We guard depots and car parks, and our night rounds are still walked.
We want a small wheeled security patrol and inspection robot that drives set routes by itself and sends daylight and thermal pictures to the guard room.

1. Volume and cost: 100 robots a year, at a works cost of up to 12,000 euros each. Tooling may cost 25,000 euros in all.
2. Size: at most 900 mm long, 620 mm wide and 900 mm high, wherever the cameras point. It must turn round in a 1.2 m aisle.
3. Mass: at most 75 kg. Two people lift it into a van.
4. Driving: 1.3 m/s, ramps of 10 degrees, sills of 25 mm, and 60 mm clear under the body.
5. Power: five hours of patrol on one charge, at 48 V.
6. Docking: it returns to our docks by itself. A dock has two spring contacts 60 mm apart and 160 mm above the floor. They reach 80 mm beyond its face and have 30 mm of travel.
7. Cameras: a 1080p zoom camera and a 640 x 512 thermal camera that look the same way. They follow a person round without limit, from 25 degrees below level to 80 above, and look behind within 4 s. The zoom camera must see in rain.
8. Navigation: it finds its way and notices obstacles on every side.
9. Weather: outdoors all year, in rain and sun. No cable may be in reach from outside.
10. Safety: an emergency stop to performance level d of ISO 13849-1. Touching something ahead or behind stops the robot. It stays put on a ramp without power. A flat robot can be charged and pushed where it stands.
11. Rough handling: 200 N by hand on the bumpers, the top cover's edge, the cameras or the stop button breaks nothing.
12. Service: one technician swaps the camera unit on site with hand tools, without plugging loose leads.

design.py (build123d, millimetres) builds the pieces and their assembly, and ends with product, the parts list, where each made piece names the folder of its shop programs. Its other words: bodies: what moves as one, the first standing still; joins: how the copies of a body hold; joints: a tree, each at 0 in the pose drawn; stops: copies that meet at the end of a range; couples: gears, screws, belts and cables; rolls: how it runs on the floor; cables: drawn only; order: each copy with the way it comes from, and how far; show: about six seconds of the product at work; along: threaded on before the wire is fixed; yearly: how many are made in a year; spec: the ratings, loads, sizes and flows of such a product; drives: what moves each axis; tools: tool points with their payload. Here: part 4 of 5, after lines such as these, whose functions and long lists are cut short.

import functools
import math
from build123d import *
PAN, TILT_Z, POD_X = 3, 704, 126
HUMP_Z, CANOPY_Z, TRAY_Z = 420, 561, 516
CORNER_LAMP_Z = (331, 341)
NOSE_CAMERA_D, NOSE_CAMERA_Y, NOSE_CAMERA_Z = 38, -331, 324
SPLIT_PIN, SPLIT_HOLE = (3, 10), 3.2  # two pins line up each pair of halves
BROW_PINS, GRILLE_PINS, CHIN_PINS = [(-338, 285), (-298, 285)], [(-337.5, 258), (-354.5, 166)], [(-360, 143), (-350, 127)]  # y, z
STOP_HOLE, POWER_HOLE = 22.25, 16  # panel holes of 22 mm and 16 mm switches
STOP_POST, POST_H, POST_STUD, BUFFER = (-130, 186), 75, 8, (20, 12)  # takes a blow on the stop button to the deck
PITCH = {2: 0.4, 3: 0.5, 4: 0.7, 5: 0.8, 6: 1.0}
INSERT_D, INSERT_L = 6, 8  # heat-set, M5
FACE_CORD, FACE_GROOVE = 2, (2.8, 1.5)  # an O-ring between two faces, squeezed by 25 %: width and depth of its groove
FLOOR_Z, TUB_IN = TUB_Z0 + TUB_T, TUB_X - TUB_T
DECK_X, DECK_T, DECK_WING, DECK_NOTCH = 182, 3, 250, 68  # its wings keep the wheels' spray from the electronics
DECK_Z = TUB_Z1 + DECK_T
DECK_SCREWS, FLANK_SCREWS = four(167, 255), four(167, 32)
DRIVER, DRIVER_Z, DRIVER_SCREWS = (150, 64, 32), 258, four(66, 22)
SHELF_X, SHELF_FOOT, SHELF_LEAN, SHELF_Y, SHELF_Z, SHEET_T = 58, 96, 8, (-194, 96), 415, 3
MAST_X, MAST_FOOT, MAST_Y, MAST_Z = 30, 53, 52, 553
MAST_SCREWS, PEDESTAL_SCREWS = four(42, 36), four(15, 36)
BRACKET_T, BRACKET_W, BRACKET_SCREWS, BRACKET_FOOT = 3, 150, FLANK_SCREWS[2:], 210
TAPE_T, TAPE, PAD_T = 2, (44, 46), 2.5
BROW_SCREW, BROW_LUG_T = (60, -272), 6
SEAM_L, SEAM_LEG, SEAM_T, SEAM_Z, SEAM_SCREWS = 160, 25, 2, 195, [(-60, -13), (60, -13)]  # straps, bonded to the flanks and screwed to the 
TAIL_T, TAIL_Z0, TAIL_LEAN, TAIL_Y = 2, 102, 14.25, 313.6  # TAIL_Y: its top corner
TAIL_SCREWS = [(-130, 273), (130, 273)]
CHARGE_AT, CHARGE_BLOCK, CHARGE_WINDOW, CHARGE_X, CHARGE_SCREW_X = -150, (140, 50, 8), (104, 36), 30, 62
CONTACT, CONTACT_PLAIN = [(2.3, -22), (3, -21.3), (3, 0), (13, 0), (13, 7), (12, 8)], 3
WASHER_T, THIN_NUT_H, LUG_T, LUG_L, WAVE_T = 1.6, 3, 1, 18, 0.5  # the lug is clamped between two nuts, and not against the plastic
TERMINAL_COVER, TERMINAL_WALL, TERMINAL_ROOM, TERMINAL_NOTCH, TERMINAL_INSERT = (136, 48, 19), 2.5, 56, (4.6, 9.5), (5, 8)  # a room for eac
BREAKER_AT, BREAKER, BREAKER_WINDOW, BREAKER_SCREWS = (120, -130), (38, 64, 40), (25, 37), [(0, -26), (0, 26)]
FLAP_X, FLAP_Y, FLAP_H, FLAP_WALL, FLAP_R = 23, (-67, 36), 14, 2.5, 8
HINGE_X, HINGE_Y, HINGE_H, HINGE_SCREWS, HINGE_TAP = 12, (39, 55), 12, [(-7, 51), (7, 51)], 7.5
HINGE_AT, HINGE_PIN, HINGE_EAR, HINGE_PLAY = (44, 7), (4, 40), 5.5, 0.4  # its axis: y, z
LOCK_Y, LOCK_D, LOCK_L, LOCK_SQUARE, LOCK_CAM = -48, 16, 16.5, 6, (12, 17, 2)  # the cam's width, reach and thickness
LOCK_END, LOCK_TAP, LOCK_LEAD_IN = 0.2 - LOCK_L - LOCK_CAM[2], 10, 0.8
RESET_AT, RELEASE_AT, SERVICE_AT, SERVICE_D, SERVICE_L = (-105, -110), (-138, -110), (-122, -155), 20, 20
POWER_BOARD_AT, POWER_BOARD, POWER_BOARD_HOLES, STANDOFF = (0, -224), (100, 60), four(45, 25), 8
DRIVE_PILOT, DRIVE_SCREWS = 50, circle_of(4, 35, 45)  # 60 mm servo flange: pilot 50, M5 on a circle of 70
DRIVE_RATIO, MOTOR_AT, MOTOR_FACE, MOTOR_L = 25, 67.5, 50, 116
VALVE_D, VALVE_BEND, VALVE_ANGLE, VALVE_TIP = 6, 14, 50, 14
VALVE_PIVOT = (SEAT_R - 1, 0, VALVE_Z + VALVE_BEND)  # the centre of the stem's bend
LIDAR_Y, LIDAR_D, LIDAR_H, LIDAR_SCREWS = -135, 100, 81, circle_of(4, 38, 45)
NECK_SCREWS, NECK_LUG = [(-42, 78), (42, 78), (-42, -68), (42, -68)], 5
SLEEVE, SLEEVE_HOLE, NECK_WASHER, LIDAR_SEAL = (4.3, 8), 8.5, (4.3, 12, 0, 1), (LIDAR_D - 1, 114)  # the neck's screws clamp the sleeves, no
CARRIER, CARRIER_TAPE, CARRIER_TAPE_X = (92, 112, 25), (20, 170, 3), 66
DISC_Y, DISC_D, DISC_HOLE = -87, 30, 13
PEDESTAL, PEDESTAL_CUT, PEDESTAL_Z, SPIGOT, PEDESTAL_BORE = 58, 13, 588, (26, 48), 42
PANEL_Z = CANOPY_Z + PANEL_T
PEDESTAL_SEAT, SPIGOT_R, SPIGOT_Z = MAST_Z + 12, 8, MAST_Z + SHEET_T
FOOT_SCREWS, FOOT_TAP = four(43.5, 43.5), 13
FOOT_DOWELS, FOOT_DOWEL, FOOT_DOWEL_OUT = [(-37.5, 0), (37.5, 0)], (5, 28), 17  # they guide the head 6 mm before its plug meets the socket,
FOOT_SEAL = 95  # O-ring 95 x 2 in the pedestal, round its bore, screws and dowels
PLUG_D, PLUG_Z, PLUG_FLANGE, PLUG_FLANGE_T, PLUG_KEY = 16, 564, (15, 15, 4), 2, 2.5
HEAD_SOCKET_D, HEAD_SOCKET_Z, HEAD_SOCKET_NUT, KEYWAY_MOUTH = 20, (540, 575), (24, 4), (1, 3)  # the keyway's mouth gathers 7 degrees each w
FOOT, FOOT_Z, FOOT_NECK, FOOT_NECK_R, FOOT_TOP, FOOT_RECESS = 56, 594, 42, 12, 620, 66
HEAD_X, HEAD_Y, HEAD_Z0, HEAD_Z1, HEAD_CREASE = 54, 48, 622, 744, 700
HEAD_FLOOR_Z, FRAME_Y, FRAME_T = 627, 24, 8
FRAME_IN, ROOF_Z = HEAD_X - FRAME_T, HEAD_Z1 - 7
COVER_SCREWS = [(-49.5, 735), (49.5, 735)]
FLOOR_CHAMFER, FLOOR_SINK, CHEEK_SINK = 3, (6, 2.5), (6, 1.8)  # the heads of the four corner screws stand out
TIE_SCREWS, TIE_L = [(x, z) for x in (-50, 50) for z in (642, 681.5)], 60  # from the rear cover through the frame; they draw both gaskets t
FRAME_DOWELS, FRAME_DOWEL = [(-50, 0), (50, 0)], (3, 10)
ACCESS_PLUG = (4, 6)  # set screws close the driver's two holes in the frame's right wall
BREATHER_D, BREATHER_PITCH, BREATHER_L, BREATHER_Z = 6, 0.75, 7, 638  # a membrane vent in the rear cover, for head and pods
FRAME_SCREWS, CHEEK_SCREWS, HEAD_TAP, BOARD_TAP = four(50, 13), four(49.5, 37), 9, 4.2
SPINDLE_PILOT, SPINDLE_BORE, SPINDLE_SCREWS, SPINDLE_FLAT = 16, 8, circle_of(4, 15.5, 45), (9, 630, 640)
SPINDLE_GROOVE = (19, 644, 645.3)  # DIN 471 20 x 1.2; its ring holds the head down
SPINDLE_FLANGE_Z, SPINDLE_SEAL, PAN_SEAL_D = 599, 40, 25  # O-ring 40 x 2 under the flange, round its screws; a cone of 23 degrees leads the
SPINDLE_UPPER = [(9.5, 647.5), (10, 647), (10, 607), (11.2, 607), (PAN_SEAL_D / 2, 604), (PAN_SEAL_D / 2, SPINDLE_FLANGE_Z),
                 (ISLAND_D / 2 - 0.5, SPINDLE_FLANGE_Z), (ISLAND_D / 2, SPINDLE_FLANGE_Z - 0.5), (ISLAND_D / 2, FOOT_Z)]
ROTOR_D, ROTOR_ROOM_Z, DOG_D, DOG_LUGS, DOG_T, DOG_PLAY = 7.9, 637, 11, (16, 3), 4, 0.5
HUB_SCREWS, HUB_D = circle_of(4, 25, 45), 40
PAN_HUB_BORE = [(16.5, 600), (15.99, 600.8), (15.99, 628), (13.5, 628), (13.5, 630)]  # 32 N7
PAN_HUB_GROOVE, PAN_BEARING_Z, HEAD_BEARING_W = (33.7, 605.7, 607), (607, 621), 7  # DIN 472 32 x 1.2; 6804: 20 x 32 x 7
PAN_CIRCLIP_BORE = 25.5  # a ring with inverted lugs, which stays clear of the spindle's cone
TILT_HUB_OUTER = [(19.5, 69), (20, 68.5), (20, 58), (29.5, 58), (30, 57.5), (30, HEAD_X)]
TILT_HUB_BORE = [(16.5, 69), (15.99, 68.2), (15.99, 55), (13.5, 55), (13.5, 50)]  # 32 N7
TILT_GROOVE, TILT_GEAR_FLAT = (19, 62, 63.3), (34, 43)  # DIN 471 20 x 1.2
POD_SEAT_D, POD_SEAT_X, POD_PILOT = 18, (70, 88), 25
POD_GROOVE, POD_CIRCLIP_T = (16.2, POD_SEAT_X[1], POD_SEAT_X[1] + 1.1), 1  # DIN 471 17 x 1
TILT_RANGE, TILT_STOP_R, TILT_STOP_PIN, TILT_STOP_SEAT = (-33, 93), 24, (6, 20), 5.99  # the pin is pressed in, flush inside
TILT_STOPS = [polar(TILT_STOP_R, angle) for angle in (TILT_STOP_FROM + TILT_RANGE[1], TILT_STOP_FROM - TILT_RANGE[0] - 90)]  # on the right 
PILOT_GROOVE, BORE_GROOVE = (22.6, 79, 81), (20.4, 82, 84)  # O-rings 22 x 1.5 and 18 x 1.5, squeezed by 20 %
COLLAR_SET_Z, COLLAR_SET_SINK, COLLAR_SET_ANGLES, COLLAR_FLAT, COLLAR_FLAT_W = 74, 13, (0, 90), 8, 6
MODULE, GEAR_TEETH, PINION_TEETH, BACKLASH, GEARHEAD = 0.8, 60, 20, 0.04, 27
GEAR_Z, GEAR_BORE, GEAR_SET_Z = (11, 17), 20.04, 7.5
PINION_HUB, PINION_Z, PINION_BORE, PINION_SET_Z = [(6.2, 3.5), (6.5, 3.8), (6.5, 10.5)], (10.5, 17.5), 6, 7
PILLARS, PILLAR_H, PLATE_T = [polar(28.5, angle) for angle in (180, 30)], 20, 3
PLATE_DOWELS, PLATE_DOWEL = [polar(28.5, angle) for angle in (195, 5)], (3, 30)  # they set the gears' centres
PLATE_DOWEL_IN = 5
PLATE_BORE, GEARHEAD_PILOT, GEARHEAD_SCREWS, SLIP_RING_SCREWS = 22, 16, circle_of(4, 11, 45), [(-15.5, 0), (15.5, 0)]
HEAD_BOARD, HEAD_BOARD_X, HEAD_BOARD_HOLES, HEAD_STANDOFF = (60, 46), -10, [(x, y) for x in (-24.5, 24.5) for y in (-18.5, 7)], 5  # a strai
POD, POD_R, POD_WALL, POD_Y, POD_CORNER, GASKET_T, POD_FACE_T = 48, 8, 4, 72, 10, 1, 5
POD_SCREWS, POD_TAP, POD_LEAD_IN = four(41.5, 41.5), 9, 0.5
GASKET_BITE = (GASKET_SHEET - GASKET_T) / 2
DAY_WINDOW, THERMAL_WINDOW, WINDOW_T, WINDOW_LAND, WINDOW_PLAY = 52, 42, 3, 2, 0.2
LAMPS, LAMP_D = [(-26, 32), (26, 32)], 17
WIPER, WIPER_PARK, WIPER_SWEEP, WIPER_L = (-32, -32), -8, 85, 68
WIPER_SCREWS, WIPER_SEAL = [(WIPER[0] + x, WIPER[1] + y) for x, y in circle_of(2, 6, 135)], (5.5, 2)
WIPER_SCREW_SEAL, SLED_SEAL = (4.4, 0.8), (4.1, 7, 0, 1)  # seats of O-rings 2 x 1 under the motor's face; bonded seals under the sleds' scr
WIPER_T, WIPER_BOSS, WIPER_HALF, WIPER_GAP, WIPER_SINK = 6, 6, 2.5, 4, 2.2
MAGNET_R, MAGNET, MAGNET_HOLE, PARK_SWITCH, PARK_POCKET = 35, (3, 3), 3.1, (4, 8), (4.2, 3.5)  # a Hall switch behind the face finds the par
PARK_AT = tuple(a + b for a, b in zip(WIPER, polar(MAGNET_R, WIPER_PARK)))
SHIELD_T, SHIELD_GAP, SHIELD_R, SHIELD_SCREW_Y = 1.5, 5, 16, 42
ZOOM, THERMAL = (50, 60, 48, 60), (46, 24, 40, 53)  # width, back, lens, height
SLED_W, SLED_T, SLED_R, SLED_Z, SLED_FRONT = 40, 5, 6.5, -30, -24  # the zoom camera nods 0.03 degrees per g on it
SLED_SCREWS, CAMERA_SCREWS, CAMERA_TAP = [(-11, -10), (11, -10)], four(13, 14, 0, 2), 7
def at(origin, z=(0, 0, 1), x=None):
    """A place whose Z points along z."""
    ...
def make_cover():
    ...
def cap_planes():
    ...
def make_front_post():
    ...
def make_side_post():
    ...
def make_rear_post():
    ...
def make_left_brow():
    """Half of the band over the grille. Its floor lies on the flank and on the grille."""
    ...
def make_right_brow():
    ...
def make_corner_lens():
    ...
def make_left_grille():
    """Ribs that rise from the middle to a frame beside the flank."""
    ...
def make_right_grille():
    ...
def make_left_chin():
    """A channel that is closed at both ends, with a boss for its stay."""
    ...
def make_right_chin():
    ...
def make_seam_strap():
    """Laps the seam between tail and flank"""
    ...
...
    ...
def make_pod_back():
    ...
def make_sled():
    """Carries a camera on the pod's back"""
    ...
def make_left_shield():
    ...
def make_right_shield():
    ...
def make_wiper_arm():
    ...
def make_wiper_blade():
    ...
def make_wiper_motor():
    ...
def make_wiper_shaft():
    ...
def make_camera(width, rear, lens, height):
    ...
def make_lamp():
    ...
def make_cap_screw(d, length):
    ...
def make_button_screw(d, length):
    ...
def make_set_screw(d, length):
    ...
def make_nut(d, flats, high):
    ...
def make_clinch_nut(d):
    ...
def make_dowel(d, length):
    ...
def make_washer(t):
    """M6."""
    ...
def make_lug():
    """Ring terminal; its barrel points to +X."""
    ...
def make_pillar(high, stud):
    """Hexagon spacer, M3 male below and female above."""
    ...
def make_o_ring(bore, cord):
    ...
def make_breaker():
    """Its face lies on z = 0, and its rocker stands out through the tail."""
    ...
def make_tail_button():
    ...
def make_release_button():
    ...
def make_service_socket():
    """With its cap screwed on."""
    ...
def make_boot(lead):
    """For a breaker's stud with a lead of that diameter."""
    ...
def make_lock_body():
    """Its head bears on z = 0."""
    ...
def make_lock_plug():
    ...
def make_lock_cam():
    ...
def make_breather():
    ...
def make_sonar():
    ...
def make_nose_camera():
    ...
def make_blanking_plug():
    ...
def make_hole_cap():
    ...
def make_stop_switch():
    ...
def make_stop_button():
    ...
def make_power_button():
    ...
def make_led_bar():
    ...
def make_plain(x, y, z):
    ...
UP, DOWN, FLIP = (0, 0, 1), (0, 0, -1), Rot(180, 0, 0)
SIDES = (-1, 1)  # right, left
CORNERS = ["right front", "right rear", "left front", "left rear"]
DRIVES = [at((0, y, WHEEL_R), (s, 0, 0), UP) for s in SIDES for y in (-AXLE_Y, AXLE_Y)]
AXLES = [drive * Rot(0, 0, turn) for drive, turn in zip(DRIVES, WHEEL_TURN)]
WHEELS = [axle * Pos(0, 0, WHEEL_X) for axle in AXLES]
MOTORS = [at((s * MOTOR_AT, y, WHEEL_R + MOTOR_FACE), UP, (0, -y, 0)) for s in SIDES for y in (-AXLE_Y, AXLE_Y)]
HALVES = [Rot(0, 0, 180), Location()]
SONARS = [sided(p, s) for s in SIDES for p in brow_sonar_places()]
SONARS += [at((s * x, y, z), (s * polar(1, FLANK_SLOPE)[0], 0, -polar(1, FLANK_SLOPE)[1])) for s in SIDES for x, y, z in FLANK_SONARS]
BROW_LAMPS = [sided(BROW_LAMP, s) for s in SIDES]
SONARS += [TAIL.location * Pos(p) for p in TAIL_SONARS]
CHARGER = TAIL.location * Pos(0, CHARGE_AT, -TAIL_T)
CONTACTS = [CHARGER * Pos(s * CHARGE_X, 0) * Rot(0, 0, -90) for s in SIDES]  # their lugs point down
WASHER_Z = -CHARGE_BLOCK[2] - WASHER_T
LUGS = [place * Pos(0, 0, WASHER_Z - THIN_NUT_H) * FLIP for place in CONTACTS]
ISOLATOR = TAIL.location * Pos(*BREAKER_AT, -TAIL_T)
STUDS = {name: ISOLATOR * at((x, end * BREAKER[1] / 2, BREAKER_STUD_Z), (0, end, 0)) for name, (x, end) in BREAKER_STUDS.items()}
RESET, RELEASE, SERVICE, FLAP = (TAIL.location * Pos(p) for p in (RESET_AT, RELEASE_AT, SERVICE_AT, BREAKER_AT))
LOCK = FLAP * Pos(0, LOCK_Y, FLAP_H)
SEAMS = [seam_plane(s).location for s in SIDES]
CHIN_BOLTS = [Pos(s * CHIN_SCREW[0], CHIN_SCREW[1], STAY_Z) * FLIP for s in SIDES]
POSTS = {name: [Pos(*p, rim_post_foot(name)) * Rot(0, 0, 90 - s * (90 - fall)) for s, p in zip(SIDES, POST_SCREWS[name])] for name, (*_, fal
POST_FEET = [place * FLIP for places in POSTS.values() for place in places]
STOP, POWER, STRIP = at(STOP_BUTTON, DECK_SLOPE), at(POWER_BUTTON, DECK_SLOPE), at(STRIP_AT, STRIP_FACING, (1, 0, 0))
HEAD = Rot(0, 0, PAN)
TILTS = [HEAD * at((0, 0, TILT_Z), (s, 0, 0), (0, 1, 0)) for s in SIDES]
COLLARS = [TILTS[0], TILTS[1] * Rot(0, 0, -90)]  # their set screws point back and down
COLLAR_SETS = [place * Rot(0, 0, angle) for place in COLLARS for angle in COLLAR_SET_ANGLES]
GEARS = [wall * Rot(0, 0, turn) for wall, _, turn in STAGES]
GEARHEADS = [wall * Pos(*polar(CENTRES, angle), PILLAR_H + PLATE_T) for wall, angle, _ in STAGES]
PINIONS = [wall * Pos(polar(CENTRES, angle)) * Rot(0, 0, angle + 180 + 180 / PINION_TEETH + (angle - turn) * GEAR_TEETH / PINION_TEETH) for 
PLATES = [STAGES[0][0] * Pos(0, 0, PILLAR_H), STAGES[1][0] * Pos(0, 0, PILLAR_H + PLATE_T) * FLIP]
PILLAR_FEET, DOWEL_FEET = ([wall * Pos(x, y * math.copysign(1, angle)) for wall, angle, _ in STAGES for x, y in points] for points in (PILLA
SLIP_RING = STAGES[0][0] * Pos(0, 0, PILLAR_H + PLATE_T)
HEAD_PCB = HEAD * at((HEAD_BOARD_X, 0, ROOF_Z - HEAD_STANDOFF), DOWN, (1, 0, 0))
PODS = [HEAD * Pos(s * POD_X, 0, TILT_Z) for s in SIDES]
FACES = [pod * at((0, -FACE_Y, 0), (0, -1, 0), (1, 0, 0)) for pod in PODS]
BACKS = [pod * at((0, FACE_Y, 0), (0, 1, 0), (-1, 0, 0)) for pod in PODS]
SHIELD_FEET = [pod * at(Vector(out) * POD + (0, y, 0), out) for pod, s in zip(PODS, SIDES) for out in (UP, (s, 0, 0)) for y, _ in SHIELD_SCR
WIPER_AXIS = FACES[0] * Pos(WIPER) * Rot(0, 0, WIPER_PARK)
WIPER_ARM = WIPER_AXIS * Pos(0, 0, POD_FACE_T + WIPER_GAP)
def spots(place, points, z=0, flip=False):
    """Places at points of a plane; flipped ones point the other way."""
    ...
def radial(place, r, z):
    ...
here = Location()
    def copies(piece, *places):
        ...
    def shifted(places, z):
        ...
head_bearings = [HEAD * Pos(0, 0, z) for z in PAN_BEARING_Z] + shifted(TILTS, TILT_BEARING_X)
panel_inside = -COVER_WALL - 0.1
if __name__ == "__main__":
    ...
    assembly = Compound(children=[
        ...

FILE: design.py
        *copies(make_plain(*TAPE, TAPE_T), [half * bracket_face().location * Pos(0, BRACKET_FOOT - DECK_Z + TAPE[1] / 2 + 2) for half in HALVES]),  # Flank tape
        here * make_right_brow(),  # Right brow-1
        here * make_left_brow(),  # Left brow-1
        here * make_right_grille(),  # Right grille-1
        here * make_left_grille(),  # Left grille-1
        here * make_right_chin(),  # Right chin-1
        here * make_left_chin(),  # Left chin-1
        *copies(make_dowel(*SPLIT_PIN), [at((-SPLIT_PIN[1] / 2, y, z), (1, 0, 0)) for y, z in BROW_PINS + GRILLE_PINS + CHIN_PINS]),  # Split pin
        *copies(make_ring(5, INSERT_D, -INSERT_L, 0), CHIN_BOLTS),  # Chin insert
        *copies(make_seam_strap(), SEAMS),  # Seam strap
        *copies(make_clinch_nut(4), *(spots(p, SEAM_SCREWS, -SEAM_T, True) for p in SEAMS)),  # Seam nut
        *copies(make_button_screw(4, 8), *(spots(p, SEAM_SCREWS, TAIL_T) for p in SEAMS)),  # Seam screw
        *copies(make_corner_lens(), [Pos(0, 0, CORNER_LAMP_Z[1]) * Rot(0, 180, 0), Pos(0, 0, CORNER_LAMP_Z[0])]),  # Corner lens
        *copies(make_ring(0, 6, -22, 0), BROW_LAMPS),  # Corner lamp
        at((0, NOSE_CAMERA_Y, NOSE_CAMERA_Z), (0, -1, 0)) * make_nose_camera(),  # Nose camera-1
        *copies(make_sonar(), SONARS),  # Sonar
        here * make_tail(),  # Tail-1
        CHARGER * make_charge_block(),  # Charge block-1
        *copies(make_charge_contact(), CONTACTS),  # Charge contact
        *copies(make_washer(WASHER_T), shifted(CONTACTS, WASHER_Z)),  # Contact washer
        *copies(make_nut(6, 10, THIN_NUT_H), shifted(LUGS, -THIN_NUT_H)),  # Contact jam nut
        *copies(make_lug(), LUGS),  # Contact lug
        *copies(make_washer(WAVE_T), shifted(LUGS, LUG_T)),  # Lug washer
        *copies(make_nut(6, 10, 5.2), shifted(LUGS, LUG_T + WAVE_T)),  # Contact nut
        CHARGER * Pos(0, 0, -CHARGE_BLOCK[2]) * make_terminal_cover(),  # Terminal cover-1
        *copies(make_ring(4, TERMINAL_INSERT[0], -TERMINAL_INSERT[1], 0), spots(CHARGER, [(s * CHARGE_SCREW_X, 0) for s in SIDES], -CHARGE_BLOCK[2])),  # Terminal insert
        ISOLATOR * make_breaker(),  # Breaker-1
        *copies(make_button_screw(3, 6), spots(ISOLATOR, BREAKER_SCREWS, TAIL_T)),  # Breaker screw
        *copies(make_boot(5), [STUDS["battery"], STUDS["drives"]]),  # Breaker boot
        STUDS["key"] * make_boot(3),  # Small boot-1
        FLAP * make_hinge_block(),  # Hinge block-1
        *copies(make_button_screw(3, 8), spots(FLAP, HINGE_SCREWS, -TAIL_T, True)),  # Hinge screw
        FLAP * at((-HINGE_PIN[1] / 2, *HINGE_AT), (1, 0, 0)) * make_dowel(*HINGE_PIN),  # Hinge pin-1
        FLAP * make_breaker_flap(),  # Breaker flap-1
        LOCK * make_lock_body(),  # Lock body-1
        LOCK * make_lock_plug(),  # Lock plug-1
        LOCK * Pos(0, 0, -FLAP_WALL) * FLIP * make_nut(LOCK_D, 19, 3),  # Lock nut-1
        LOCK * make_lock_cam(),  # Lock cam-1
        LOCK * Pos(0, 0, -LOCK_L - LOCK_CAM[2]) * FLIP * make_button_screw(4, 8),  # Cam screw-1
        RESET * make_tail_button(),  # Reset button-1
        RELEASE * make_release_button(),  # Release button-1
        SERVICE * make_service_socket(),  # Service socket-1
        *copies(make_nut(POWER_HOLE, 19, 3), [p * Pos(0, 0, -TAIL_T) * FLIP for p in (RESET, RELEASE)]),  # Button nut
        *copies(make_button_screw(4, 16), spots(CHARGER, [(-CHARGE_SCREW_X, 0), (CHARGE_SCREW_X, 0)], TAIL_T)),  # Block screw
        *copies(make_button_screw(5, 12), spots(here, FLANK_SCREWS, DECK_Z + BRACKET_T), spots(here, BROW_SCREWS, DECK_Z + BROW_LUG_T)),  # Shell screw
        *copies(make_button_screw(5, 8), spots(here, TAIL_SCREWS, DECK_Z + TAIL_T)),  # Tail screw
        # top cover, neck and canopy
        *copies(make_cover_pad(), spots(here, NECK_SCREWS, SHELF_Z)),  # Cover pad
        Pos(0, LIDAR_Y, SHELF_Z) * make_lidar_seal(),  # Lidar seal-1
        here * make_cover(),  # Cover-1
        *copies(make_front_post(), POSTS["front"]),  # Front post
        *copies(make_side_post(), POSTS["side"]),  # Side post
        *copies(make_rear_post(), POSTS["rear"]),  # Rear post
        *copies(make_ring(5, INSERT_D, -INSERT_L, 0), POST_FEET),  # Post insert
        *copies(make_button_screw(5, 10), shifted(POST_FEET, DECK_T)),  # Post screw
        *copies(make_hole_cap(), [plane.location for plane in cap_planes()]),  # Hole cap
        STRIP * make_strip_lens(),  # Strip lens-1
        STRIP * make_led_bar(),  # LED bar-1
        STOP * make_stop_switch(),  # Stop switch-1
        STOP * make_stop_button(),  # Stop button-1
        STOP * Pos(0, 0, panel_inside) * make_ring(22, 31, -2, 0),  # Stop washer-1
        STOP * Pos(0, 0, panel_inside - 2) * FLIP * make_nut(22, 27, 5),  # Stop nut-1
        POWER * make_power_button(),  # Power button-1
        POWER * Pos(0, 0, panel_inside + 0.2) * make_ring(16, 23, -2, 0),  # Power washer-1
        POWER * Pos(0, 0, panel_inside - 1.8) * FLIP * make_nut(16, 19, 3),  # Power nut-1
        here * make_neck(),  # Neck-1
        here * make_lidar_collar(),  # Lidar collar-1
        here * make_lidar_cap(),  # Lidar cap-1
        *copies(make_ring(*SLEEVE, SHELF_Z, HUMP_Z + NECK_LUG), spots(here, NECK_SCREWS)),  # Neck sleeve
        *copies(make_ring(*NECK_WASHER), spots(here, NECK_SCREWS, HUMP_Z + NECK_LUG)),  # Neck washer
        *copies(make_cap_screw(4, 16), spots(here, NECK_SCREWS, HUMP_Z + NECK_LUG + NECK_WASHER[-1])),  # Neck screw
        here * make_tray(),  # Tray-1
        here * make_canopy_plate(),  # Canopy plate-1
        *copies(make_plain(*CARRIER_TAPE), spots(here, [(s * CARRIER_TAPE_X, 0) for s in SIDES], SPIGOT_Z)),  # Canopy tape
        here * make_canopy(),  # Canopy-1
        here * make_centre_panel(),  # Centre panel-1
        here * make_rear_panel(),  # Rear panel-1
        Pos(0, DISC_Y, PANEL_Z) * make_blanking_plug(),  # Blanking plug-1
        here * make_pedestal(),  # Pedestal-1
        *copies(make_cap_screw(5, 20), spots(here, PEDESTAL_SCREWS, PEDESTAL_SEAT)),  # Pedestal screw
        *copies(make_dowel(*FOOT_DOWEL), spots(here, FOOT_DOWELS, PEDESTAL_Z + FOOT_DOWEL_OUT, True)),  # Foot dowel
        Pos(0, 0, PEDESTAL_Z - FACE_GROOVE[1] / 2) * make_o_ring(FOOT_SEAL, FACE_CORD),  # Foot seal-1
        # pan
        here * make_foot(),  # Foot-1

        *copies(make_washer(WASHER_T), spots(here, FOOT_SCREWS, FOOT_Z)),  # Foot washer
        *copies(make_cap_screw(6, 16), spots(here, FOOT_SCREWS, FOOT_Z + WASHER_T)),  # Foot screw
        here * make_spindle(),  # Spindle-1
        Pos(0, 0, FOOT_Z + FACE_GROOVE[1] / 2) * make_o_ring(SPINDLE_SEAL, FACE_CORD),  # Spindle seal-1
        here * make_head_plug(),  # Head plug-1
        *copies(make_button_screw(4, 12), spots(here, SPINDLE_SCREWS, PEDESTAL_Z - PLUG_FLANGE_T, True)),  # Spindle screw
        HEAD * make_pan_hub(),  # Pan hub-1
        *copies(make_ring(24.3, 32, 0, HEAD_BEARING_W, 0.3), head_bearings),  # Head bearing outer
        *copies(make_ring(20, 23.8, 0, HEAD_BEARING_W, mouth=0.3), head_bearings),  # Head bearing inner
        Pos(0, 0, PAN_BEARING_Z[0] + HEAD_BEARING_W) * make_pan_spacer(),  # Pan spacer-1
        HEAD * Pos(0, 0, PAN_HUB_GROOVE[2]) * make_circlip(PAN_CIRCLIP_BORE, PAN_HUB_GROOVE[0], 1.2),  # Pan circlip-1
        HEAD * Pos(0, 0, PAN_HUB_BORE[0][1]) * make_ring(PAN_SEAL_D, 32, 0, 4, 0.4),  # Pan seal-1
        HEAD * make_head_floor(),  # Head floor-1
        *copies(make_button_screw(4, 10), spots(HEAD, HUB_SCREWS, HEAD_FLOOR_Z)),  # Pan hub screw
        *copies(make_gear(), GEARS),  # Gear
        *copies(make_set_screw(4, 6), [radial(p, SPINDLE_FLAT[0] + 6, GEAR_SET_Z) for p in GEARS]),  # Gear screw
        Pos(0, 0, SPINDLE_GROOVE[1] + 1.2) * make_circlip(SPINDLE_GROOVE[0], 23, 1.2, 0.6),  # Spindle circlip-1
        *copies(make_pinion(), PINIONS),  # Pinion
        *copies(make_set_screw(3, 4), [radial(p, PINION_HUB[-1][0], PINION_SET_Z) for p in PINIONS]),  # Pinion screw
        *copies(make_head_motor(), GEARHEADS),  # Head motor
        *copies(make_head_motor_shaft(), shifted(PINIONS, PILLAR_H + PLATE_T)),  # Head motor shaft
        *copies(make_button_screw(3, 8), *(spots(p, GEARHEAD_SCREWS, -PLATE_T, True) for p in GEARHEADS)),  # Head motor screw
        *copies(make_motor_plate(), PLATES),  # Motor plate
        *copies(make_pillar(PILLAR_H, 4.5), PILLAR_FEET),  # Plate pillar
        *copies(make_button_screw(3, 8), shifted(PILLAR_FEET, PILLAR_H + PLATE_T)),  # Plate screw
        *copies(make_dowel(*PLATE_DOWEL), shifted(DOWEL_FEET, -PLATE_DOWEL_IN)),  # Plate dowel
        SLIP_RING * make_slip_ring(),  # Slip ring-1
        SLIP_RING * make_slip_ring_rotor(),  # Slip ring rotor-1
        Pos(0, 0, SPINDLE_UPPER[0][1] - DOG_T) * make_rotor_dog(),  # Rotor dog-1
        *copies(make_button_screw(3, 5), spots(SLIP_RING, SLIP_RING_SCREWS, 2)),  # Slip ring screw
        HEAD * make_head_frame(),  # Head frame-1
        *copies(make_dowel(*FRAME_DOWEL), spots(HEAD, FRAME_DOWELS, HEAD_FLOOR_Z + FRAME_DOWEL_IN, True)),  # Frame dowel
        *copies(make_set_screw(*ACCESS_PLUG), [HEAD * at(((FRAME_T - ACCESS_PLUG[1]) / 2 - HEAD_X, y, z), (-1, 0, 0)) for y, z in TILT_PILLAR_TAPS]),  # Access plug
        *copies(make_button_screw(3, 10), spots(HEAD, FRAME_SCREWS, HEAD_Z0 + FLOOR_SINK[1], True)),  # Floor screw
        *copies(make_cap_screw(3, 10), spots(HEAD, CHEEK_SCREWS, HEAD_Z0 + CHEEK_SINK[1], True)),  # Corner screw
        *copies(make_pillar(HEAD_STANDOFF, 4), spots(HEAD_PCB, HEAD_BOARD_HOLES, -HEAD_STANDOFF)),  # Head board pillar
        HEAD_PCB * make_head_board(),  # Head board-1
        *copies(make_head_gasket(), [HEAD * half * Plane.XZ.offset(FRAME_Y - GASKET_BITE).location for half in HALVES[::-1]]),  # Head gasket
        HEAD * make_head_cover(),  # Head cover-1
        HEAD * HALVES[0] * make_rear_head_cover(),  # Rear head cover-1
        HEAD * at((0, HEAD_Y, BREATHER_Z), (0, 1, 0)) * make_breather(),  # Breather-1
        *copies(make_cap_screw(3, TIE_L), [HEAD * at((x, COVER_SEAT_Y, z), (0, 1, 0)) for x, z in TIE_SCREWS]),  # Tie screw
        *copies(make_cap_screw(3, 12), [HEAD * half * at((x, -COVER_SEAT_Y, z), (0, -1, 0)) for half in HALVES[::-1] for x, z in COVER_SCREWS]),  # Head cover screw
        # tilt
        *copies(make_dowel(*TILT_STOP_PIN), [p * Pos(x, y, FRAME_IN) for p, (x, y) in zip(TILTS, TILT_STOPS)]),  # Tilt stop pin
        *copies(make_tilt_hub(), TILTS),  # Tilt hub
        *copies(make_cap_screw(3, 10), *(spots(p, HUB_SCREWS, TILT_HUB_OUTER[2][1]) for p in TILTS)),  # Tilt hub screw
        TILTS[1] * make_tilt_shaft(),  # Tilt shaft-1
        TILTS[1] * make_slot_edging(),  # Slot edging-1
        *copies(make_circlip(TILT_GROOVE[0], 23, 1.2, 0.6), shifted(TILTS, TILT_GROOVE[1] + 1.2)),  # Tilt circlip
        *copies(make_ring(20, 32, -4, 0, 0.4), shifted(TILTS, TILT_HUB_BORE[0][1])),  # Tilt seal
        *copies(make_pod_collar(), COLLARS),  # Pod collar
        *copies(make_set_screw(4, 10), [radial(p, COLLAR_FLAT + 10, COLLAR_SET_Z) for p in COLLAR_SETS]),  # Collar set screw
        *copies(make_circlip(POD_GROOVE[0], 20, POD_CIRCLIP_T, 0.4), shifted(TILTS, POD_GROOVE[1] + POD_CIRCLIP_T)),  # Pod circlip
        *copies(make_o_ring(POD_SEAT_D, 1.5), shifted(TILTS, sum(BORE_GROOVE[1:]) / 2)),  # Collar seal
        *copies(make_button_screw(4, 12), *(spots(p, HUB_SCREWS, POD_SEAT_X[0], True) for p in TILTS)),  # Collar screw
        # pods: the daylight camera on the right, the thermal camera on the left
        *copies(make_pod_tube(), [pod * half for pod, half in zip(PODS, HALVES)]),  # Pod tube
        *copies(make_pod_gasket(), shifted(FACES + BACKS, -GASKET_T - GASKET_BITE)),  # Pod gasket
        *copies(make_o_ring(22, 1.5), shifted(TILTS, sum(PILOT_GROOVE[1:]) / 2)),  # Pod seal
        FACES[0] * make_day_face(),  # Day face-1
        FACES[1] * make_thermal_face(),  # Thermal face-1
        *copies(make_pod_back(), BACKS),  # Pod back
        *copies(make_cap_screw(3, 10), *(spots(p, POD_SCREWS, POD_FACE_T - POD_SCREW_SINK) for p in FACES + BACKS)),  # Pod screw
        FACES[0] * make_ring(0, DAY_WINDOW, POD_FACE_T - WINDOW_T, POD_FACE_T),  # Day window-1
        FACES[1] * make_ring(0, THERMAL_WINDOW, POD_FACE_T - WINDOW_T, POD_FACE_T),  # Thermal window-1
        *copies(make_lamp(), spots(FACES[0], LAMPS)),  # Lamp
        *copies(make_sled(), PODS),  # Sled
        *copies(make_ring(*SLED_SEAL), *(spots(p, SLED_SCREWS, POD_FACE_T) for p in BACKS)),  # Sled washer
        *copies(make_button_screw(4, 12), *(spots(p, SLED_SCREWS, POD_FACE_T + SLED_SEAL[-1]) for p in BACKS)),  # Sled screw
        PODS[0] * make_camera(*ZOOM),  # Zoom camera-1
        PODS[1] * make_camera(*THERMAL),  # Thermal camera-1
        *copies(make_button_screw(3, 10), *(spots(p, CAMERA_SCREWS, SLED_Z - SLED_T, True) for p in PODS)),  # Camera screw
        PODS[0] * make_right_shield(),  # Right shield-1
        PODS[1] * make_left_shield(),  # Left shield-1
        *copies(make_ring(3.2, 7, 0, SHIELD_GAP), SHIELD_FEET),  # Shield spacer
        *copies(make_cap_screw(3, 10), shifted(SHIELD_FEET, SHIELD_GAP + SHIELD_T)),  # Shield screw
        FACES[0] * Pos(WIPER) * make_wiper_motor(),  # Wiper motor-1
        WIPER_AXIS * make_wiper_shaft(),  # Wiper shaft-1
        WIPER_AXIS * Pos(0, 0, WIPER_SEAL[1] / 2) * make_o_ring(3, 1.5),  # Wiper seal-1
        *copies(make_o_ring(2, 1), spots(FACES[0], WIPER_SCREWS, WIPER_SCREW_SEAL[1] / 2)),  # Wiper screw seal
        *copies(make_cap_screw(2, 6), spots(FACES[0], WIPER_SCREWS, POD_FACE_T - WIPER_SINK)),  # Wiper motor screw
        WIPER_ARM * make_wiper_arm(),  # Wiper arm-1
        WIPER_ARM * Pos(MAGNET_R, 0) * make_ring(0, MAGNET[0], 0, MAGNET[1], 0.2),  # Park magnet-1
        FACES[0] * Pos(*PARK_AT, PARK_POCKET[1]) * make_ring(0, PARK_SWITCH[0], -PARK_SWITCH[1], 0),  # Park switch-1
        WIPER_ARM * make_wiper_blade(),  # Wiper blade-1
        WIPER_ARM * at((0, -WIPER_BOSS, WIPER_T / 2), (0, -1, 0)) * make_set_screw(3, 5),  # Wiper screw-1
    ])


# ================================================================ product
def named(name, *numbers):
    return [f"{name}-{n}" for n in numbers]


def run(name, count, group=0):
    """The copies of one group, counted from 0."""
    return named(name, *range(group * count + 1, (group + 1) * count + 1))


def ones(*names, n=1):
    return [f"{name}-{n}" for name in names]


def point(place, *local):
    return [round(v, 3) for v in (place * Pos(*local or (0, 0, 0))).position]


def way(place, *local):
    return [round(v, 6) for v in (place * Pos(*local or UP)).position - place.position]


def put(names, direction=None, travel=0, **more):
    step = {"put": [names] if isinstance(names, str) else names, **more}
    return step | {"from": list(direction), "travel": travel} if direction else step


def group(name, steps, *placing, **more):
    return [{"group": name, "steps": steps}, put(f"@{name}", *placing, **more)]


def back(direction):
    return [-v for v in direction]


def made(name, material, finish, **more):
    return {name: {"folder": name.lower().replace(" ", "_"), "material": material, "finish": finish, **more}}


def bought(name, what, finish=None, material=None, grams=None, **more):
    given = {"bought": what, "finish": finish, "material": material, "grams": grams}
    return {name: {key: value for key, value in given.items() if value} | more}


def thread(d, start, end, male=False, pitch=None):
    return {"male": male, "d": d, "pitch": pitch or PITCH[d], "from": list(start), "to": list(end)}


def taps(d, points, z0, z1):
    return [thread(d, (x, y, z0), (x, y, z1)) for x, y in points]


def pillar(name, high, stud):
    return bought(name, f"hexagon spacer M3 x {high}, male and female", "nickel", "brass C360", threads=[thread(3, (0, 0, 0), (0, 0, -stud), True), thread(3, (0, 0, high), (0, 0, high - min(high - 1, 7)))])


ALU, SHEET_ALU, STEEL, STAINLESS = "aluminium 6061-T6", "aluminium 5052-H32", "mild steel S235", "stainless steel 303"
ARM_STEEL = "structural steel S355"
WHITE, BLACK, YELLOW, RUBBER = "#f2f1ec paint", "#0e0e10 paint", "#dcc22e plastic", "black rubber"
REDUCER = f"right-angle planetary reducer {DRIVE_RATIO}:1, size 60, hollow output 18, 40 N m"
SERVO = "servo motor 48 V 200 W 3000 rpm 0.64 N m, 60 flange, IP65, with 24 V spring brake and 2500 line encoder"
STEPPER = f"stepper motor NEMA 11 x 28, 24 V 1 A, 0.06 N m, planetary gearhead {GEARHEAD}:1, 20 arcmin, 0.85 N m, with multi-turn absolute encoder and RS485 driver"
SLIP, WIPER_DRIVE, STOPPER = "capsule slip ring 22 mm, 3 ways 10 A, 2 signal ways and Ethernet", "DC gear motor 16 mm, 24 V 2 W, 30 rpm, 0.15 N m, with encoder", "emergency stop switch 22 mm, 3 NC, 24 V 3 A, IP65"
TYRE_AND_TUBE = "pneumatic tyre 10 x 3.0-6 with inner tube"
CAM_LOCK = "cam lock 16 mm, quarter turn, with cam, keyed alike with the key switches"
# Screws without a lock nut are set with medium threadlocker. It seals those whose thread lies in a wall of head, pods or spindle; the others there have a seal or pass a gasket.
# The head's floor, its bearing hubs and dowels, the terminal cover and the neck's foot are bedded on non-setting sealant, which is not drawn
STANDARD = {
    "CLINCH M5": ["Tub nut", "Hatch nut", "Deck nut", "Mast nut", "Stay nut"], "CLINCH M4": ["Unit nut", "Neck nut", "Seam nut"], "INSERT M5x8": ["Chin insert", "Post insert"], "INSERT M4x8": ["Terminal insert"],
    "ISO10511 M4": ["Fan nut"], "ISO7089 M4": ["Fan washer"], "ISO7380 M4x16": ["Block screw"], "ISO7380 M4x35": ["Fan screw"],
    "ISO7040 M5": ["Rim nut"], "ISO4032 M6": ["Contact nut"], "ISO4035 M6": ["Contact jam nut"], "ISO7089 M6": ["Contact washer", "Foot washer"], "DIN137 M6": ["Lug washer"],
    "ISO7380 M3x5": ["Board screw", "Slip ring screw"], "ISO7380 M3x6": ["Breaker screw"], "ISO7380 M3x8": ["Head motor screw", "Plate screw", "Hinge screw"],
    "ISO7380 M3x10": ["Floor screw", "Camera screw"], "ISO7380 M4x8": ["Unit screw", "Driver screw", "Seam screw", "Cam screw"],
    "ISO7380 M4x10": ["Lidar screw", "Pan hub screw"], "ISO7380 M4x12": ["Collar screw", "Spindle screw", "Sled screw"],
    "ISO7380 M5x8": ["Strap screw", "Hatch screw", "Tail screw", "Rail screw"], "ISO7380 M5x10": ["Arm screw", "Deck screw", "Shelf screw", "Mast screw", "Stay screw", "Post screw"], "ISO7380 M5x12": ["Shell screw"],
    "ISO4762 M2x6": ["Wiper motor screw"], "ISO4762 M3x10": ["Tilt hub screw", "Pod screw", "Shield screw", "Corner screw"], "ISO4762 M3x12": ["Head cover screw"], "ISO4762 M3x60": ["Tie screw"], "ISO4762 M4x16": ["Neck screw"],
    "ISO4762 M5x16": ["Servo screw"], "ISO4762 M5x20": ["Housing screw", "Pedestal screw", "Rim screw"], "ISO4762 M6x16": ["Foot screw"],
    "ISO4026 M3x4": ["Pinion screw"], "ISO4026 M3x5": ["Wiper screw"], "ISO4026 M4x6": ["Gear screw", "Access plug"], "ISO4026 M4x10": ["Collar set screw"],
    "ISO2338 3x10": ["Frame dowel", "Split pin"], "ISO2338 3x30": ["Plate dowel"], "ISO2338 4x40": ["Hinge pin"], "ISO2338 5x28": ["Foot dowel"], "ISO2338 6x20": ["Tilt stop pin"], "MAGNET 3x3": ["Park magnet"],
    "BEARING 6204": ["Axle bearing outer", "Axle bearing inner"], "BEARING 6804": ["Head bearing outer", "Head bearing inner"],
}
PIECES = {
    **made("Tub", STEEL, BLACK), **made("End wall", STEEL, BLACK), **made("Bumper arm", ARM_STEEL, BLACK), **made("Bumper rail", ALU, BLACK), **made("Chin stay", ALU, BLACK),
    **{key: value for name in ("Battery hatch", "Battery strap", "Canopy plate", "Deck", "Shelf", "Mast", "Flank bracket", "Seam strap", "Sled", "Motor plate") for key, value in made(name, SHEET_ALU, "aluminium").items()},
    **{key: value for name in ("Bearing housing", "Wheel hub", "Pan hub", "Tilt hub") for key, value in made(name, ALU, "aluminium").items()},
    **{key: value for name in ("Foot", "Head floor", "Head frame", "Head cover", "Rear head cover", "Pod collar", "Day face", "Thermal face", "Pod back", "Wiper arm") for key, value in made(name, ALU, WHITE).items()},
    **{key: value for name in ("Cover", "Right flank", "Left flank", "Front post", "Side post", "Rear post") for key, value in made(name, "ASA", "#f2f1ec plastic").items()},
    **{key: value for name in ("Right brow", "Left brow", "Right chin", "Left chin") for key, value in made(name, "PA12", WHITE).items()},
    **{key: value for name in ("Right grille", "Left grille", "Centre panel") for key, value in made(name, "PA12", BLACK).items()},
    **{key: value for name in ("Neck", "Lidar collar", "Lidar cap", "Lead guard") for key, value in made(name, "ASA", BLACK).items()},
    **{key: value for name in ("Tail", "Right shield", "Left shield") for key, value in made(name, SHEET_ALU, WHITE).items()},
    **made("Canopy", "ASA", YELLOW), **made("Tray", "ASA", YELLOW), **made("Pedestal", ALU, BLACK), **made("Pod tube", "aluminium 6063-T6", WHITE),
    **made("Axle", "steel C45", "zinc steel"), **made("Axle spacer", "steel C45", "steel"), **made("End washer", STEEL, "blackened steel"), **made("Rim half", SHEET_ALU, "aluminium"), **made("Inner rim half", SHEET_ALU, "aluminium"),
    **made("Spindle", STAINLESS, "stainless steel"), **made("Tilt shaft", STAINLESS, "stainless steel"), **made("Pan spacer", STAINLESS, "stainless steel"),
    **made("Gear", "brass C360", "brass"), **made("Pinion", "steel C45", "steel"),
    **made("Rotor dog", "PA12", "white plastic"), **made("Terminal cover", "ASA", "black plastic"), **made("Breaker flap", "PA12", WHITE), **made("Hinge block", ALU, WHITE),
    **made("Charge block", "acetal (POM)", "black plastic"), **made("Charge contact", "brass C360", "nickel", threads=[thread(6, (0, 0, CONTACT[0][1]), (0, 0, -CONTACT_PLAIN), True)]),
    **made("Strip lens", "acrylic", "#1c1c1e plastic"), **made("Corner lens", "acrylic", "#1c1c1e plastic"), **made("Rear panel", "acrylic", "#0e0e10 plastic"),
    **made("Cover pad", "foam", "black foam"), **made("Battery pad", "foam", "black foam"), **made("Lidar seal", "foam", "black foam"),
    **made("Pod gasket", "rubber EPDM", "#d8d8d4 rubber"), **made("Head gasket", "rubber EPDM", "#d8d8d4 rubber"), **made("Wiper blade", "rubber EPDM", RUBBER),
    **made("Power board", "FR4", "green"), **made("Head board", "FR4", "green"),
    **{name: {"bought": what} | ({"finish": "stainless steel"} if "ISO" in what else {}) for what, names in STANDARD.items() for name in names},
    **bought("End screw", "ISO4762 M6x16", "blackened steel"), **bought("Wiper seal", "ORING 3x1.5"), **bought("Pod seal", "ORING 22x1.5"), **bought("Collar seal", "ORING 18x1.5"),
    **bought("Foot seal", f"ORING {FOOT_SEAL}x{FACE_CORD}"), **bought("Spindle seal", f"ORING {SPINDLE_SEAL}x{FACE_CORD}"), **bought("Wiper screw seal", "ORING 2x1"),
    **bought("Sled washer", "bonded sealing washer M4, 4.1 x 7 x 1, stainless with an EPDM lip", "stainless steel", "stainless steel 304"),
    **bought("Breather", "screw-in membrane vent M6 x 0.75 with its O-ring, IP68, 300 ml/min at 7 kPa", "stainless steel", "stainless steel 316", 2,
             threads=[thread(BREATHER_D, (0, 0, 0), (0, 0, -BREATHER_L), True, BREATHER_PITCH)]),
    **bought("Breaker boot", "terminal boot for a 9 mm stud collar and a 5 mm lead", "#b3201f rubber", "silicone"), **bought("Small boot", "terminal boot for a 9 mm stud collar and a 3 mm lead", "#b3201f rubber", "silicone"),
    **bought("Lock body", CAM_LOCK, "chrome", "zinc", 14, threads=[thread(LOCK_D, (0, 0, 0), (0, 0, 0.1 - LOCK_L), True, 1)]), **bought("Lock cam", CAM_LOCK, "stainless steel", "stainless steel 304", 4),
    **bought("Lock plug", CAM_LOCK, "chrome", "zinc", 10, threads=taps(4, [(0, 0)], LOCK_END, LOCK_END + LOCK_TAP)),
    **bought("Lock nut", "panel nut M16 x 1", "nickel", "brass C360", threads=[thread(LOCK_D, (0, 0, 0), (0, 0, 3), pitch=1)]),
    **bought("Neck sleeve", "spacer 4.3 x 8 x 10", "aluminium", ALU), **bought("Neck washer", "washer ISO 7093 M4, 4.3 x 12 x 1", "stainless steel", "stainless steel 304"),
    **bought("Stop post", "hexagon spacer M5 x 75, male and female", "zinc steel", "free-cutting steel 11SMnPb30", threads=[thread(5, (0, 0, 0), (0, 0, -POST_STUD), True), thread(5, (0, 0, POST_H), (0, 0, POST_H - POST_STUD - 2))]),
    **bought("Stop buffer", "rubber buffer 20 x 12 with M5 stud", RUBBER, "rubber NR", 8, threads=[thread(5, (0, 0, 0), (0, 0, -POST_STUD), True)]),
    **bought("Canopy tape", "acrylic foam mounting tape 3 mm", "grey foam", "foam"),
    **bought("Spindle circlip", "circlip DIN 471 20 x 1.2", "blackened steel", "spring steel", flexible=True),
    **bought("Reducer case", REDUCER, "aluminium", ALU, 1150, threads=taps(5, DRIVE_SCREWS, TUB_IN, TUB_IN - 10) + [thread(5, (MOTOR_FACE, y, MOTOR_AT + z), (MOTOR_FACE - 10, y, MOTOR_AT + z)) for y, z in DRIVE_SCREWS]),
    **bought("Reducer output", REDUCER, "steel", "alloy steel 42CrMo4", 380), **bought("Reducer input", REDUCER, "steel", "alloy steel 42CrMo4", 110),
    **bought("Servo stator", SERVO, BLACK, ALU, 1050), **bought("Servo rotor", SERVO, "steel", "steel C45", 300),
    **bought("Housing circlip", "circlip DIN 472 47 x 1.75", "blackened steel", "spring steel", flexible=True),
    **bought("Pan circlip", "bore circlip with inverted lugs JV 32 x 1.2", "blackened steel", "spring steel", flexible=True),
    **bought("Axle circlip", "circlip DIN 471 20 x 1.2", "blackened steel", "spring steel", flexible=True),
    **bought("Tilt circlip", "circlip DIN 471 20 x 1.2", "blackened steel", "spring steel", flexible=True),
    **bought("Pod circlip", "circlip DIN 471 17 x 1", "blackened steel", "spring steel", flexible=True),
    **bought("Axle seal", "shaft seal 26 x 42 x 7", RUBBER, "rubber NBR"), **bought("Pan seal", f"shaft seal {PAN_SEAL_D} x 32 x 4", RUBBER, "rubber NBR"), **bought("Tilt seal", "shaft seal 20 x 32 x 4", RUBBER, "rubber NBR"),
    **bought("Drive key", "parallel key DIN 6885 A 6 x 6 x 25", "steel", "steel C45"), **bought("Hub key", "parallel key DIN 6885 A 5 x 5 x 22", "steel", "steel C45"),
    **bought("Motor key", "parallel key DIN 6885 A 5 x 5 x 20", "steel", "steel C45"),
    **bought("Tyre", TYRE_AND_TUBE, RUBBER, "rubber NR", 830), **bought("Inner tube", TYRE_AND_TUBE, RUBBER, "rubber NR", 120),
    **bought("Valve", "bent valve stem for an inner tube", "brass", "brass C360", threads=[thread(VALVE_D, *(VALVE_END.from_local_coords((0, 0, z)) for z in (VALVE_TIP, VALVE_TIP - 8)), True, 0.8)]),
    **bought("Valve cap", "valve cap", "black plastic", "PP", threads=[thread(VALVE_D, *(VALVE_END.from_local_coords((0, 0, z)) for z in (VALVE_TIP - 7, VALVE_TIP)), pitch=0.8)]),
    **bought("Safety edge", "rubber safety edge 30 x 24, 24 V, with 8k2 end resistor", RUBBER, "rubber EPDM", 260),
    **bought("Battery", "lithium battery pack 48 V 30 Ah 60 A IP65, with BMS protection and thermistor, touch-proof plugs, and two fused 10 A charge ports, each dead until a charger wakes it", "#24508c plastic", "ABS", 10000),
    **bought("Servo driver", "dual servo driver 48 V 2 x 20 A peak, CAN, with two-channel safe torque off and inhibit inputs for each direction", BLACK, ALU, 450, threads=taps(4, DRIVER_SCREWS, 0, 7)),
    **bought("Fan", "fan 80 x 25, 24 V 2 W", "black plastic", "PBT-GF30", 85),
    **bought("Computer", "fanless computer 24 V 35 W with CAN, RS485, sonar inputs and inertial unit", "dark grey paint", ALU, 1100),
    **bought("Router", "4G and Wi-Fi router with satellite receiver and Ethernet switch, 24 V 6 W", "dark grey paint", ALU, 220),
    **bought("Antenna", "low-profile antenna for 4G, Wi-Fi and satellites, with coaxial leads", "black plastic", "ASA", 90),
    **bought("Safety controller", "safety controller PL d, 24 V 5 W, with inputs for a two-channel stop, two 8k2 edges, reset, release and feedback, eight safe outputs of 2 A with active clamps, and CAN", "#dcc22e plastic", "PC", 230),
    **bought("Breaker", "two-pole panel circuit breaker 80 V DC, 50 A and 5 A, sealed rocker", "black plastic", "PBT-GF30", 160, threads=taps(3, BREAKER_SCREWS, 0, -6)),
    **bought("Reset button", "push button 16 mm, 1 NO, 24 V 3 A, IP65", "#24508c plastic", "PA6", 10, threads=[thread(POWER_HOLE, (0, 0, 0), (0, 0, -24), True, 1)]),
    **bought("Release button", "key switch 16 mm, spring return, 2 NO, 24 V 3 A, IP65", "nickel", "brass C360", 25, threads=[thread(POWER_HOLE, (0, 0, 0), (0, 0, -24), True, 1)]),
    **bought("Service socket", "panel socket M20, keyed, 4 touch-proof poles 60 V 10 A, IP67, with screw cap and potted leads", "black plastic", "PA6-GF30", 18,
             threads=[thread(SERVICE_D, (0, 0, 0), (0, 0, -SERVICE_L), True, 1)]),
    **bought("Button nut", "panel nut M16 x 1", "nickel", "brass C360", threads=[thread(POWER_HOLE, (0, 0, 0), (0, 0, 3), pitch=1)]),
    **bought("Head socket", "blind-mate socket M20 with two flats, keyed, floating by 1 mm and 3 degrees, IP67 when mated, 3 poles 10 A, 2 signal poles and Ethernet", "black plastic", "PBT-GF30", 22, threads=[thread(HEAD_SOCKET_D, (0, 0, MAST_Z), (0, 0, HEAD_SOCKET_Z[0]), True, 1)]),
    **bought("Socket nut", "panel nut M20 x 1", "nickel", "brass C360", threads=[thread(HEAD_SOCKET_D, (0, 0, 0), (0, 0, HEAD_SOCKET_NUT[1]), pitch=1)]),
    **bought("Head plug", "blind-mate plug with square flange, keyed, IP67 when mated, 3 poles 10 A, 2 signal poles and Ethernet", "nickel", ALU, 16),
    **bought("Contact lug", "ring terminal M6 for 2.5 mm2", "nickel", "copper"), **bought("Park switch", "Hall switch 4 mm, 12 V, open collector", "black plastic", "PBT-GF30", 1),
    **bought("Rail grommet", "cable grommet for an 8 mm hole", RUBBER, "rubber EPDM"), **bought("Slot edging", "flexible grommet edging, 70 mm long", RUBBER, "rubber EPDM"),
    **bought("Blanking plug", "blanking plug, head 30, for a 12 mm hole", "stainless steel", "stainless steel 304"), **bought("Hole cap", "hole cap, head 7, for a 5 mm hole", "#d6d2a8 plastic", "PA6"),
    **bought("Converter", "DC converter 48 V to 24 V 10 A", "aluminium", ALU, 300),
    **bought("Contactor", "DC contactor 60 V 100 A, coil 24 V, with mirror contact", "black plastic", "PBT-GF30", 190), **bought("Precharge unit", "precharge relay 60 V with 22 ohm resistor, coil 24 V", "black plastic", "PBT-GF30", 60),
    **bought("Lidar", "lidar 16 lines, 24 V 10 W, Ethernet", "#08080a plastic", "PC", 900, threads=taps(4, LIDAR_SCREWS, 0, 8)),
    **bought("Sonar", "ultrasonic transducer 40 kHz 5 V in rubber sleeve 21", "black plastic", "ABS", 8),
    **bought("Nose camera", "bullet camera 38 mm, USB 5 V", "#08080a plastic", "ABS", 45),
    **bought("Grommet", "cable grommet for a 24 mm hole", RUBBER, "rubber EPDM"), **bought("Corner lamp", "LED pilot lamp 6 mm, 24 V 0.5 W", "white plastic", "PC"),
    **bought("LED bar", "LED bar of 7 lamps, 24 V 2 W", "white plastic", "PC", 8), **bought("Flank tape", "acrylic foam mounting tape 2 mm", "grey foam", "foam"),
    **bought("Stop switch", STOPPER, "white plastic", "PA6", 30, threads=[thread(22, (0, 0, 0), (0, 0, -20), True, 1)]), **bought("Stop button", STOPPER, "#b3201f plastic", "PC", 10),
    **bought("Stop nut", "panel nut M22 x 1", "nickel", "brass C360", threads=[thread(22, (0, 0, 0), (0, 0, 5), pitch=1)]), **bought("Stop washer", "sealing washer 22 x 31 x 2", RUBBER, "rubber EPDM"),
    **bought("Power button", "key switch 16 mm, 48 V 5 A, IP65", "nickel", "brass C360", 25, threads=[thread(16, (0, 0, 0), (0, 0, -24), True, 1)]),
    **bought("Power nut", "panel nut M16 x 1", "nickel", "brass C360", threads=[thread(16, (0, 0, 0), (0, 0, 3), pitch=1)]), **bought("Power washer", "sealing washer 16 x 23 x 2", RUBBER, "rubber EPDM"),
    **pillar("Board pillar", STANDOFF, 4), **pillar("Plate pillar", PILLAR_H, 4.5), **pillar("Head board pillar", HEAD_STANDOFF, 4),
    **bought("Head motor", STEPPER, "dark grey paint", "steel C45", 200, threads=taps(3, GEARHEAD_SCREWS, 0, 6)), **bought("Head motor shaft", STEPPER, "steel", "steel C45", 12),
    **bought("Slip ring", SLIP, "black plastic", "PBT-GF30", 14), **bought("Slip ring rotor", SLIP, "black plastic", "PBT-GF30", 4),
    **bought("Wiper motor", WIPER_DRIVE, "steel", "steel C45", 28, threads=taps(2, [(x - WIPER[0], y - WIPER[1]) for x, y in WIPER_SCREWS], 0, -4)), **bought("Wiper shaft", WIPER_DRIVE, "stainless steel", "stainless steel 304", 3),
    **bought("Zoom camera", "zoom camera block 30 x, 1080p, 12 V 5 W, with interface board (two Ethernet ports, through terminals)", BLACK, ALU, 400, threads=taps(3, CAMERA_SCREWS, SLED_Z, SLED_Z + CAMERA_TAP)),
    **bought("Thermal camera", "thermal camera core 640 x 512 with 25 mm lens, 12 V 3 W, Ethernet", BLACK, ALU, 260, threads=taps(3, CAMERA_SCREWS, SLED_Z, SLED_Z + CAMERA_TAP)),
    **bought("Day window", "coated glass window 52 x 3", "#0a0a10 plastic", "glass", 16), **bought("Thermal window", "germanium window 42 x 3", "#3a3024 plastic", "glass", 22),
    **bought("Lamp", "sealed LED spot 17 mm, 12 V 1 W", "chrome", ALU, 7), **bought("Shield spacer", "spacer 3.2 x 7 x 5", "white plastic", "PA6"),
}

BODIES, JOINTS, COUPLES, DRIVEN, JOINS = {"base": []}, [], [], [], []

ORDER = [put("Tub-1"), put(run("End wall", 2), UP, 220), put(run("Tub nut", 8), DOWN, 8), put(named("Tub nut", *range(9, 21)), UP, 8)]
ORDER += [step for k, s in enumerate(SIDES) for step in (put(run("Stay nut", 2, k), (-s, 0, 0), 8), put(f"Chin stay-{k + 1}", (s, 0, 0), 10), put(run("Stay screw", 2, k), (s, 0, 0), 14))]
ORDER += [put("Fan-1", UP, 150), put(run("Fan screw", 4), (0, -1, 0), 40), put(run("Fan washer", 4), (0, 1, 0), 12), put(run("Fan nut", 4), (0, 1, 0), 12)]
WHEEL_ORDER = []
for k, corner in enumerate(CORNERS):
    n, out, key_way, wheel, rotor = k + 1, way(DRIVES[k]), way(AXLES[k], 1, 0, 0), f"{corner} wheel", f"{corner} rotor"
    BODIES[wheel] = ones("Axle", "Axle spacer", "Axle circlip", "Drive key", "Hub key", "Reducer output", "Wheel hub", "Rim half", "Inner rim half", "Tyre", "Inner tube", "Valve", "Valve cap", "End washer", "End screw", n=n)
    BODIES[wheel] += run("Axle bearing inner", 2, k) + run("Rim screw", 8, k) + run("Rim nut", 8, k)
    BODIES[rotor] = ones("Servo rotor", "Motor key", "Reducer input", n=n)
    JOINTS += [{"name": wheel, "type": "hinge", "on": "base", "moves": wheel, "at": point(WHEELS[k]), "axis": [1, 0, 0]},
               {"name": rotor, "type": "hinge", "on": "base", "moves": rotor, "at": point(MOTORS[k]), "axis": list(UP)}]
    COUPLES += [{"follows": rotor, "drive": wheel, "ratio": DRIVE_RATIO * out[0], "between": ones("Reducer input", "Reducer output", n=n), "unit": True}]
    # 0.64 N m x 25 x 0.9; the driver limits the peak to the reducer's rating
    DRIVEN += [{"joint": wheel, "by": ones("Servo stator", "Servo rotor", n=n), "rated": 14, "peak": 40, "speed": 3000 / DRIVE_RATIO * 6, "brake": True}]
    JOINS += [[outer, f"Bearing housing-{n}", "press"] for outer in run("Axle bearing outer", 2, k) + [f"Axle seal-{n}"]]
    JOINS += [[inner, f"Axle-{n}", "press"] for inner in run("Axle bearing inner", 2, k)]
    JOINS += [[*ones(a, b, n=n), how] for a, b, how in (("Housing circlip", "Bearing housing", "snap"), ("Axle circlip", "Axle", "snap"))]
    JOINS += [[*ones("Valve", "Inner tube", n=n), "glue"]]  # vulcanised on by the tube's maker; the stem is hooked loosely through the rim
    motor = group(f"{corner} motor", [put(ones("Servo stator", "Servo rotor", n=n)), put(f"Motor key-{n}", way(MOTORS[k], 1, 0, 0), 8)], UP, 40)
    ORDER += group(f"{corner} drive", [put(ones("Reducer case", "Reducer output", "Reducer input", n=n)), *motor, put(run("Servo screw", 4, k), UP, 20)], path=[[-8 * out[0], 0, 0], [0, 0, 230]])
    ORDER += group(f"{corner} axle", [
        put(f"Bearing housing-{n}"), put(ones("Axle bearing outer", "Axle bearing inner", n=2 * n), back(out), 60), put(f"Axle spacer-{n}", back(out), 50),
        put(ones("Axle bearing outer", "Axle bearing inner", n=2 * n - 1), back(out), 30), put(f"Housing circlip-{n}", back(out), 15), put(f"Axle seal-{n}", out, 10),
        put(f"Axle-{n}", out, 100), put(f"Axle circlip-{n}", back(out), 50), put(ones("Drive key", "Hub key", n=n), key_way, 8)], out, 45)
    ORDER += [put(run("Housing screw", 4, k), out, 25)]
    WHEEL_ORDER += group(wheel, [
        put(f"Rim half-{n}"), put(f"Wheel hub-{n}", out, 50), put(f"Valve-{n}", key_way, 20, turn={"at": point(WHEELS[k], *VALVE_PIVOT), "axis": way(WHEELS[k], 0, 1, 0), "angle": -VALVE_ANGLE}),
        put(ones("Tyre", "Inner tube", n=n), back(out), 70), put(f"Inner rim half-{n}", back(out), 45), put(f"Valve cap-{n}", way(WHEELS[k] * VALVE_END.location), 12),
        put(run("Rim screw", 8, k), out, 30), put(run("Rim nut", 8, k), back(out), 12)], out, 100)
    WHEEL_ORDER += [put(f"End washer-{n}", out, 20), put(f"End screw-{n}", out, 35)]

POD_PIECES = [name for k in (0, 1) for name in ones("Pod collar", "Pod circlip", "Collar seal", "Pod tube", "Pod seal", "Pod back", "Sled", "Tilt circlip", "Lamp", "Wiper motor screw", "Wiper screw seal", n=k + 1)]
BODIES["pan"] = ones("Pan hub", "Pan circlip", "Pan seal", "Head floor", "Slip ring", "Head frame", "Head board", "Head cover", "Rear head cover", "Breather") + named("Board screw", 5, 6, 7, 8) + [
    copy for name, count in (("Head bearing outer", 4), ("Pan hub screw", 4), ("Head motor", 2), ("Head motor screw", 8), ("Motor plate", 2), ("Plate pillar", 4), ("Plate screw", 4), ("Slip ring screw", 2),
                             ("Floor screw", 4), ("Head board pillar", 4), ("Head gasket", 2), ("Head cover screw", 4), ("Tie screw", 4), ("Plate dowel", 4), ("Frame dowel", 2),
                             ("Corner screw", 4), ("Access plug", 2), ("Tilt stop pin", 2), ("Tilt hub", 2), ("Tilt hub screw", 8), ("Tilt seal", 2)) for copy in run(name, count)]
BODIES["tilt"] = POD_PIECES + ones("Gear", "Gear screw", n=2) + named("Head bearing inner", 3, 4) + ones(
    "Tilt shaft", "Day face", "Thermal face", "Day window", "Thermal window", "Zoom camera", "Thermal camera", "Right shield", "Left shield", "Wiper motor", "Wiper seal", "Park switch", "Slot edging") + [
    copy for name, count in (("Collar screw", 8), ("Pod gasket", 4), ("Pod screw", 16), ("Collar set screw", 4), ("Sled screw", 4), ("Sled washer", 4), ("Camera screw", 8), ("Shield spacer", 8), ("Shield screw", 8)) for copy in run(name, count)]
BODIES["wiper"] = ones("Wiper shaft", "Wiper arm", "Wiper blade", "Wiper screw", "Park magnet")
LEFT, AHEAD = way(HEAD, 1, 0, 0), way(HEAD, 0, -1, 0)
JOINTS += [{"name": "pan", "type": "hinge", "on": "base", "moves": "pan", "at": [0, 0, HEAD_Z0], "axis": list(UP)},
           {"name": "tilt", "type": "hinge", "on": "pan", "moves": "tilt", "at": [0, 0, TILT_Z], "axis": back(LEFT), "range": list(TILT_RANGE)},
           {"name": "wiper", "type": "hinge", "on": "tilt", "moves": "wiper", "at": point(WIPER_AXIS), "axis": AHEAD, "range": [0, WIPER_SWEEP]}]
for k, (axis, speed) in enumerate((("pan", 60), ("tilt", 40))):
    BODIES[f"{axis} pinion"] = ones("Pinion", "Pinion screw", "Head motor shaft", n=k + 1)
    JOINTS += [{"name": f"{axis} pinion", "type": "hinge", "on": "pan", "moves": f"{axis} pinion", "at": point(PINIONS[k]), "axis": way(PINIONS[k])}]
    COUPLES += [{"follows": f"{axis} pinion", "drive": axis, "ratio": (1, -1)[k] * GEAR_TEETH / PINION_TEETH, "between": ones("Pinion", "Gear", n=k + 1)}]
    DRIVEN += [{"joint": axis, "by": ones("Head motor", "Head motor shaft", n=k + 1), "rated": 1.5, "peak": 1.5, "speed": speed}]  # 0.54 N m x 3 x 0.95, at a third of the motors' current
DRIVEN += [{"joint": "wiper", "by": ones("Wiper motor", "Wiper shaft"), "rated": 0.15, "peak": 0.3, "speed": 180}]
BODIES |= {"flap": ones("Breaker flap", "Lock body", "Lock nut"), "lock": ones("Lock plug", "Lock cam", "Cam screw")}
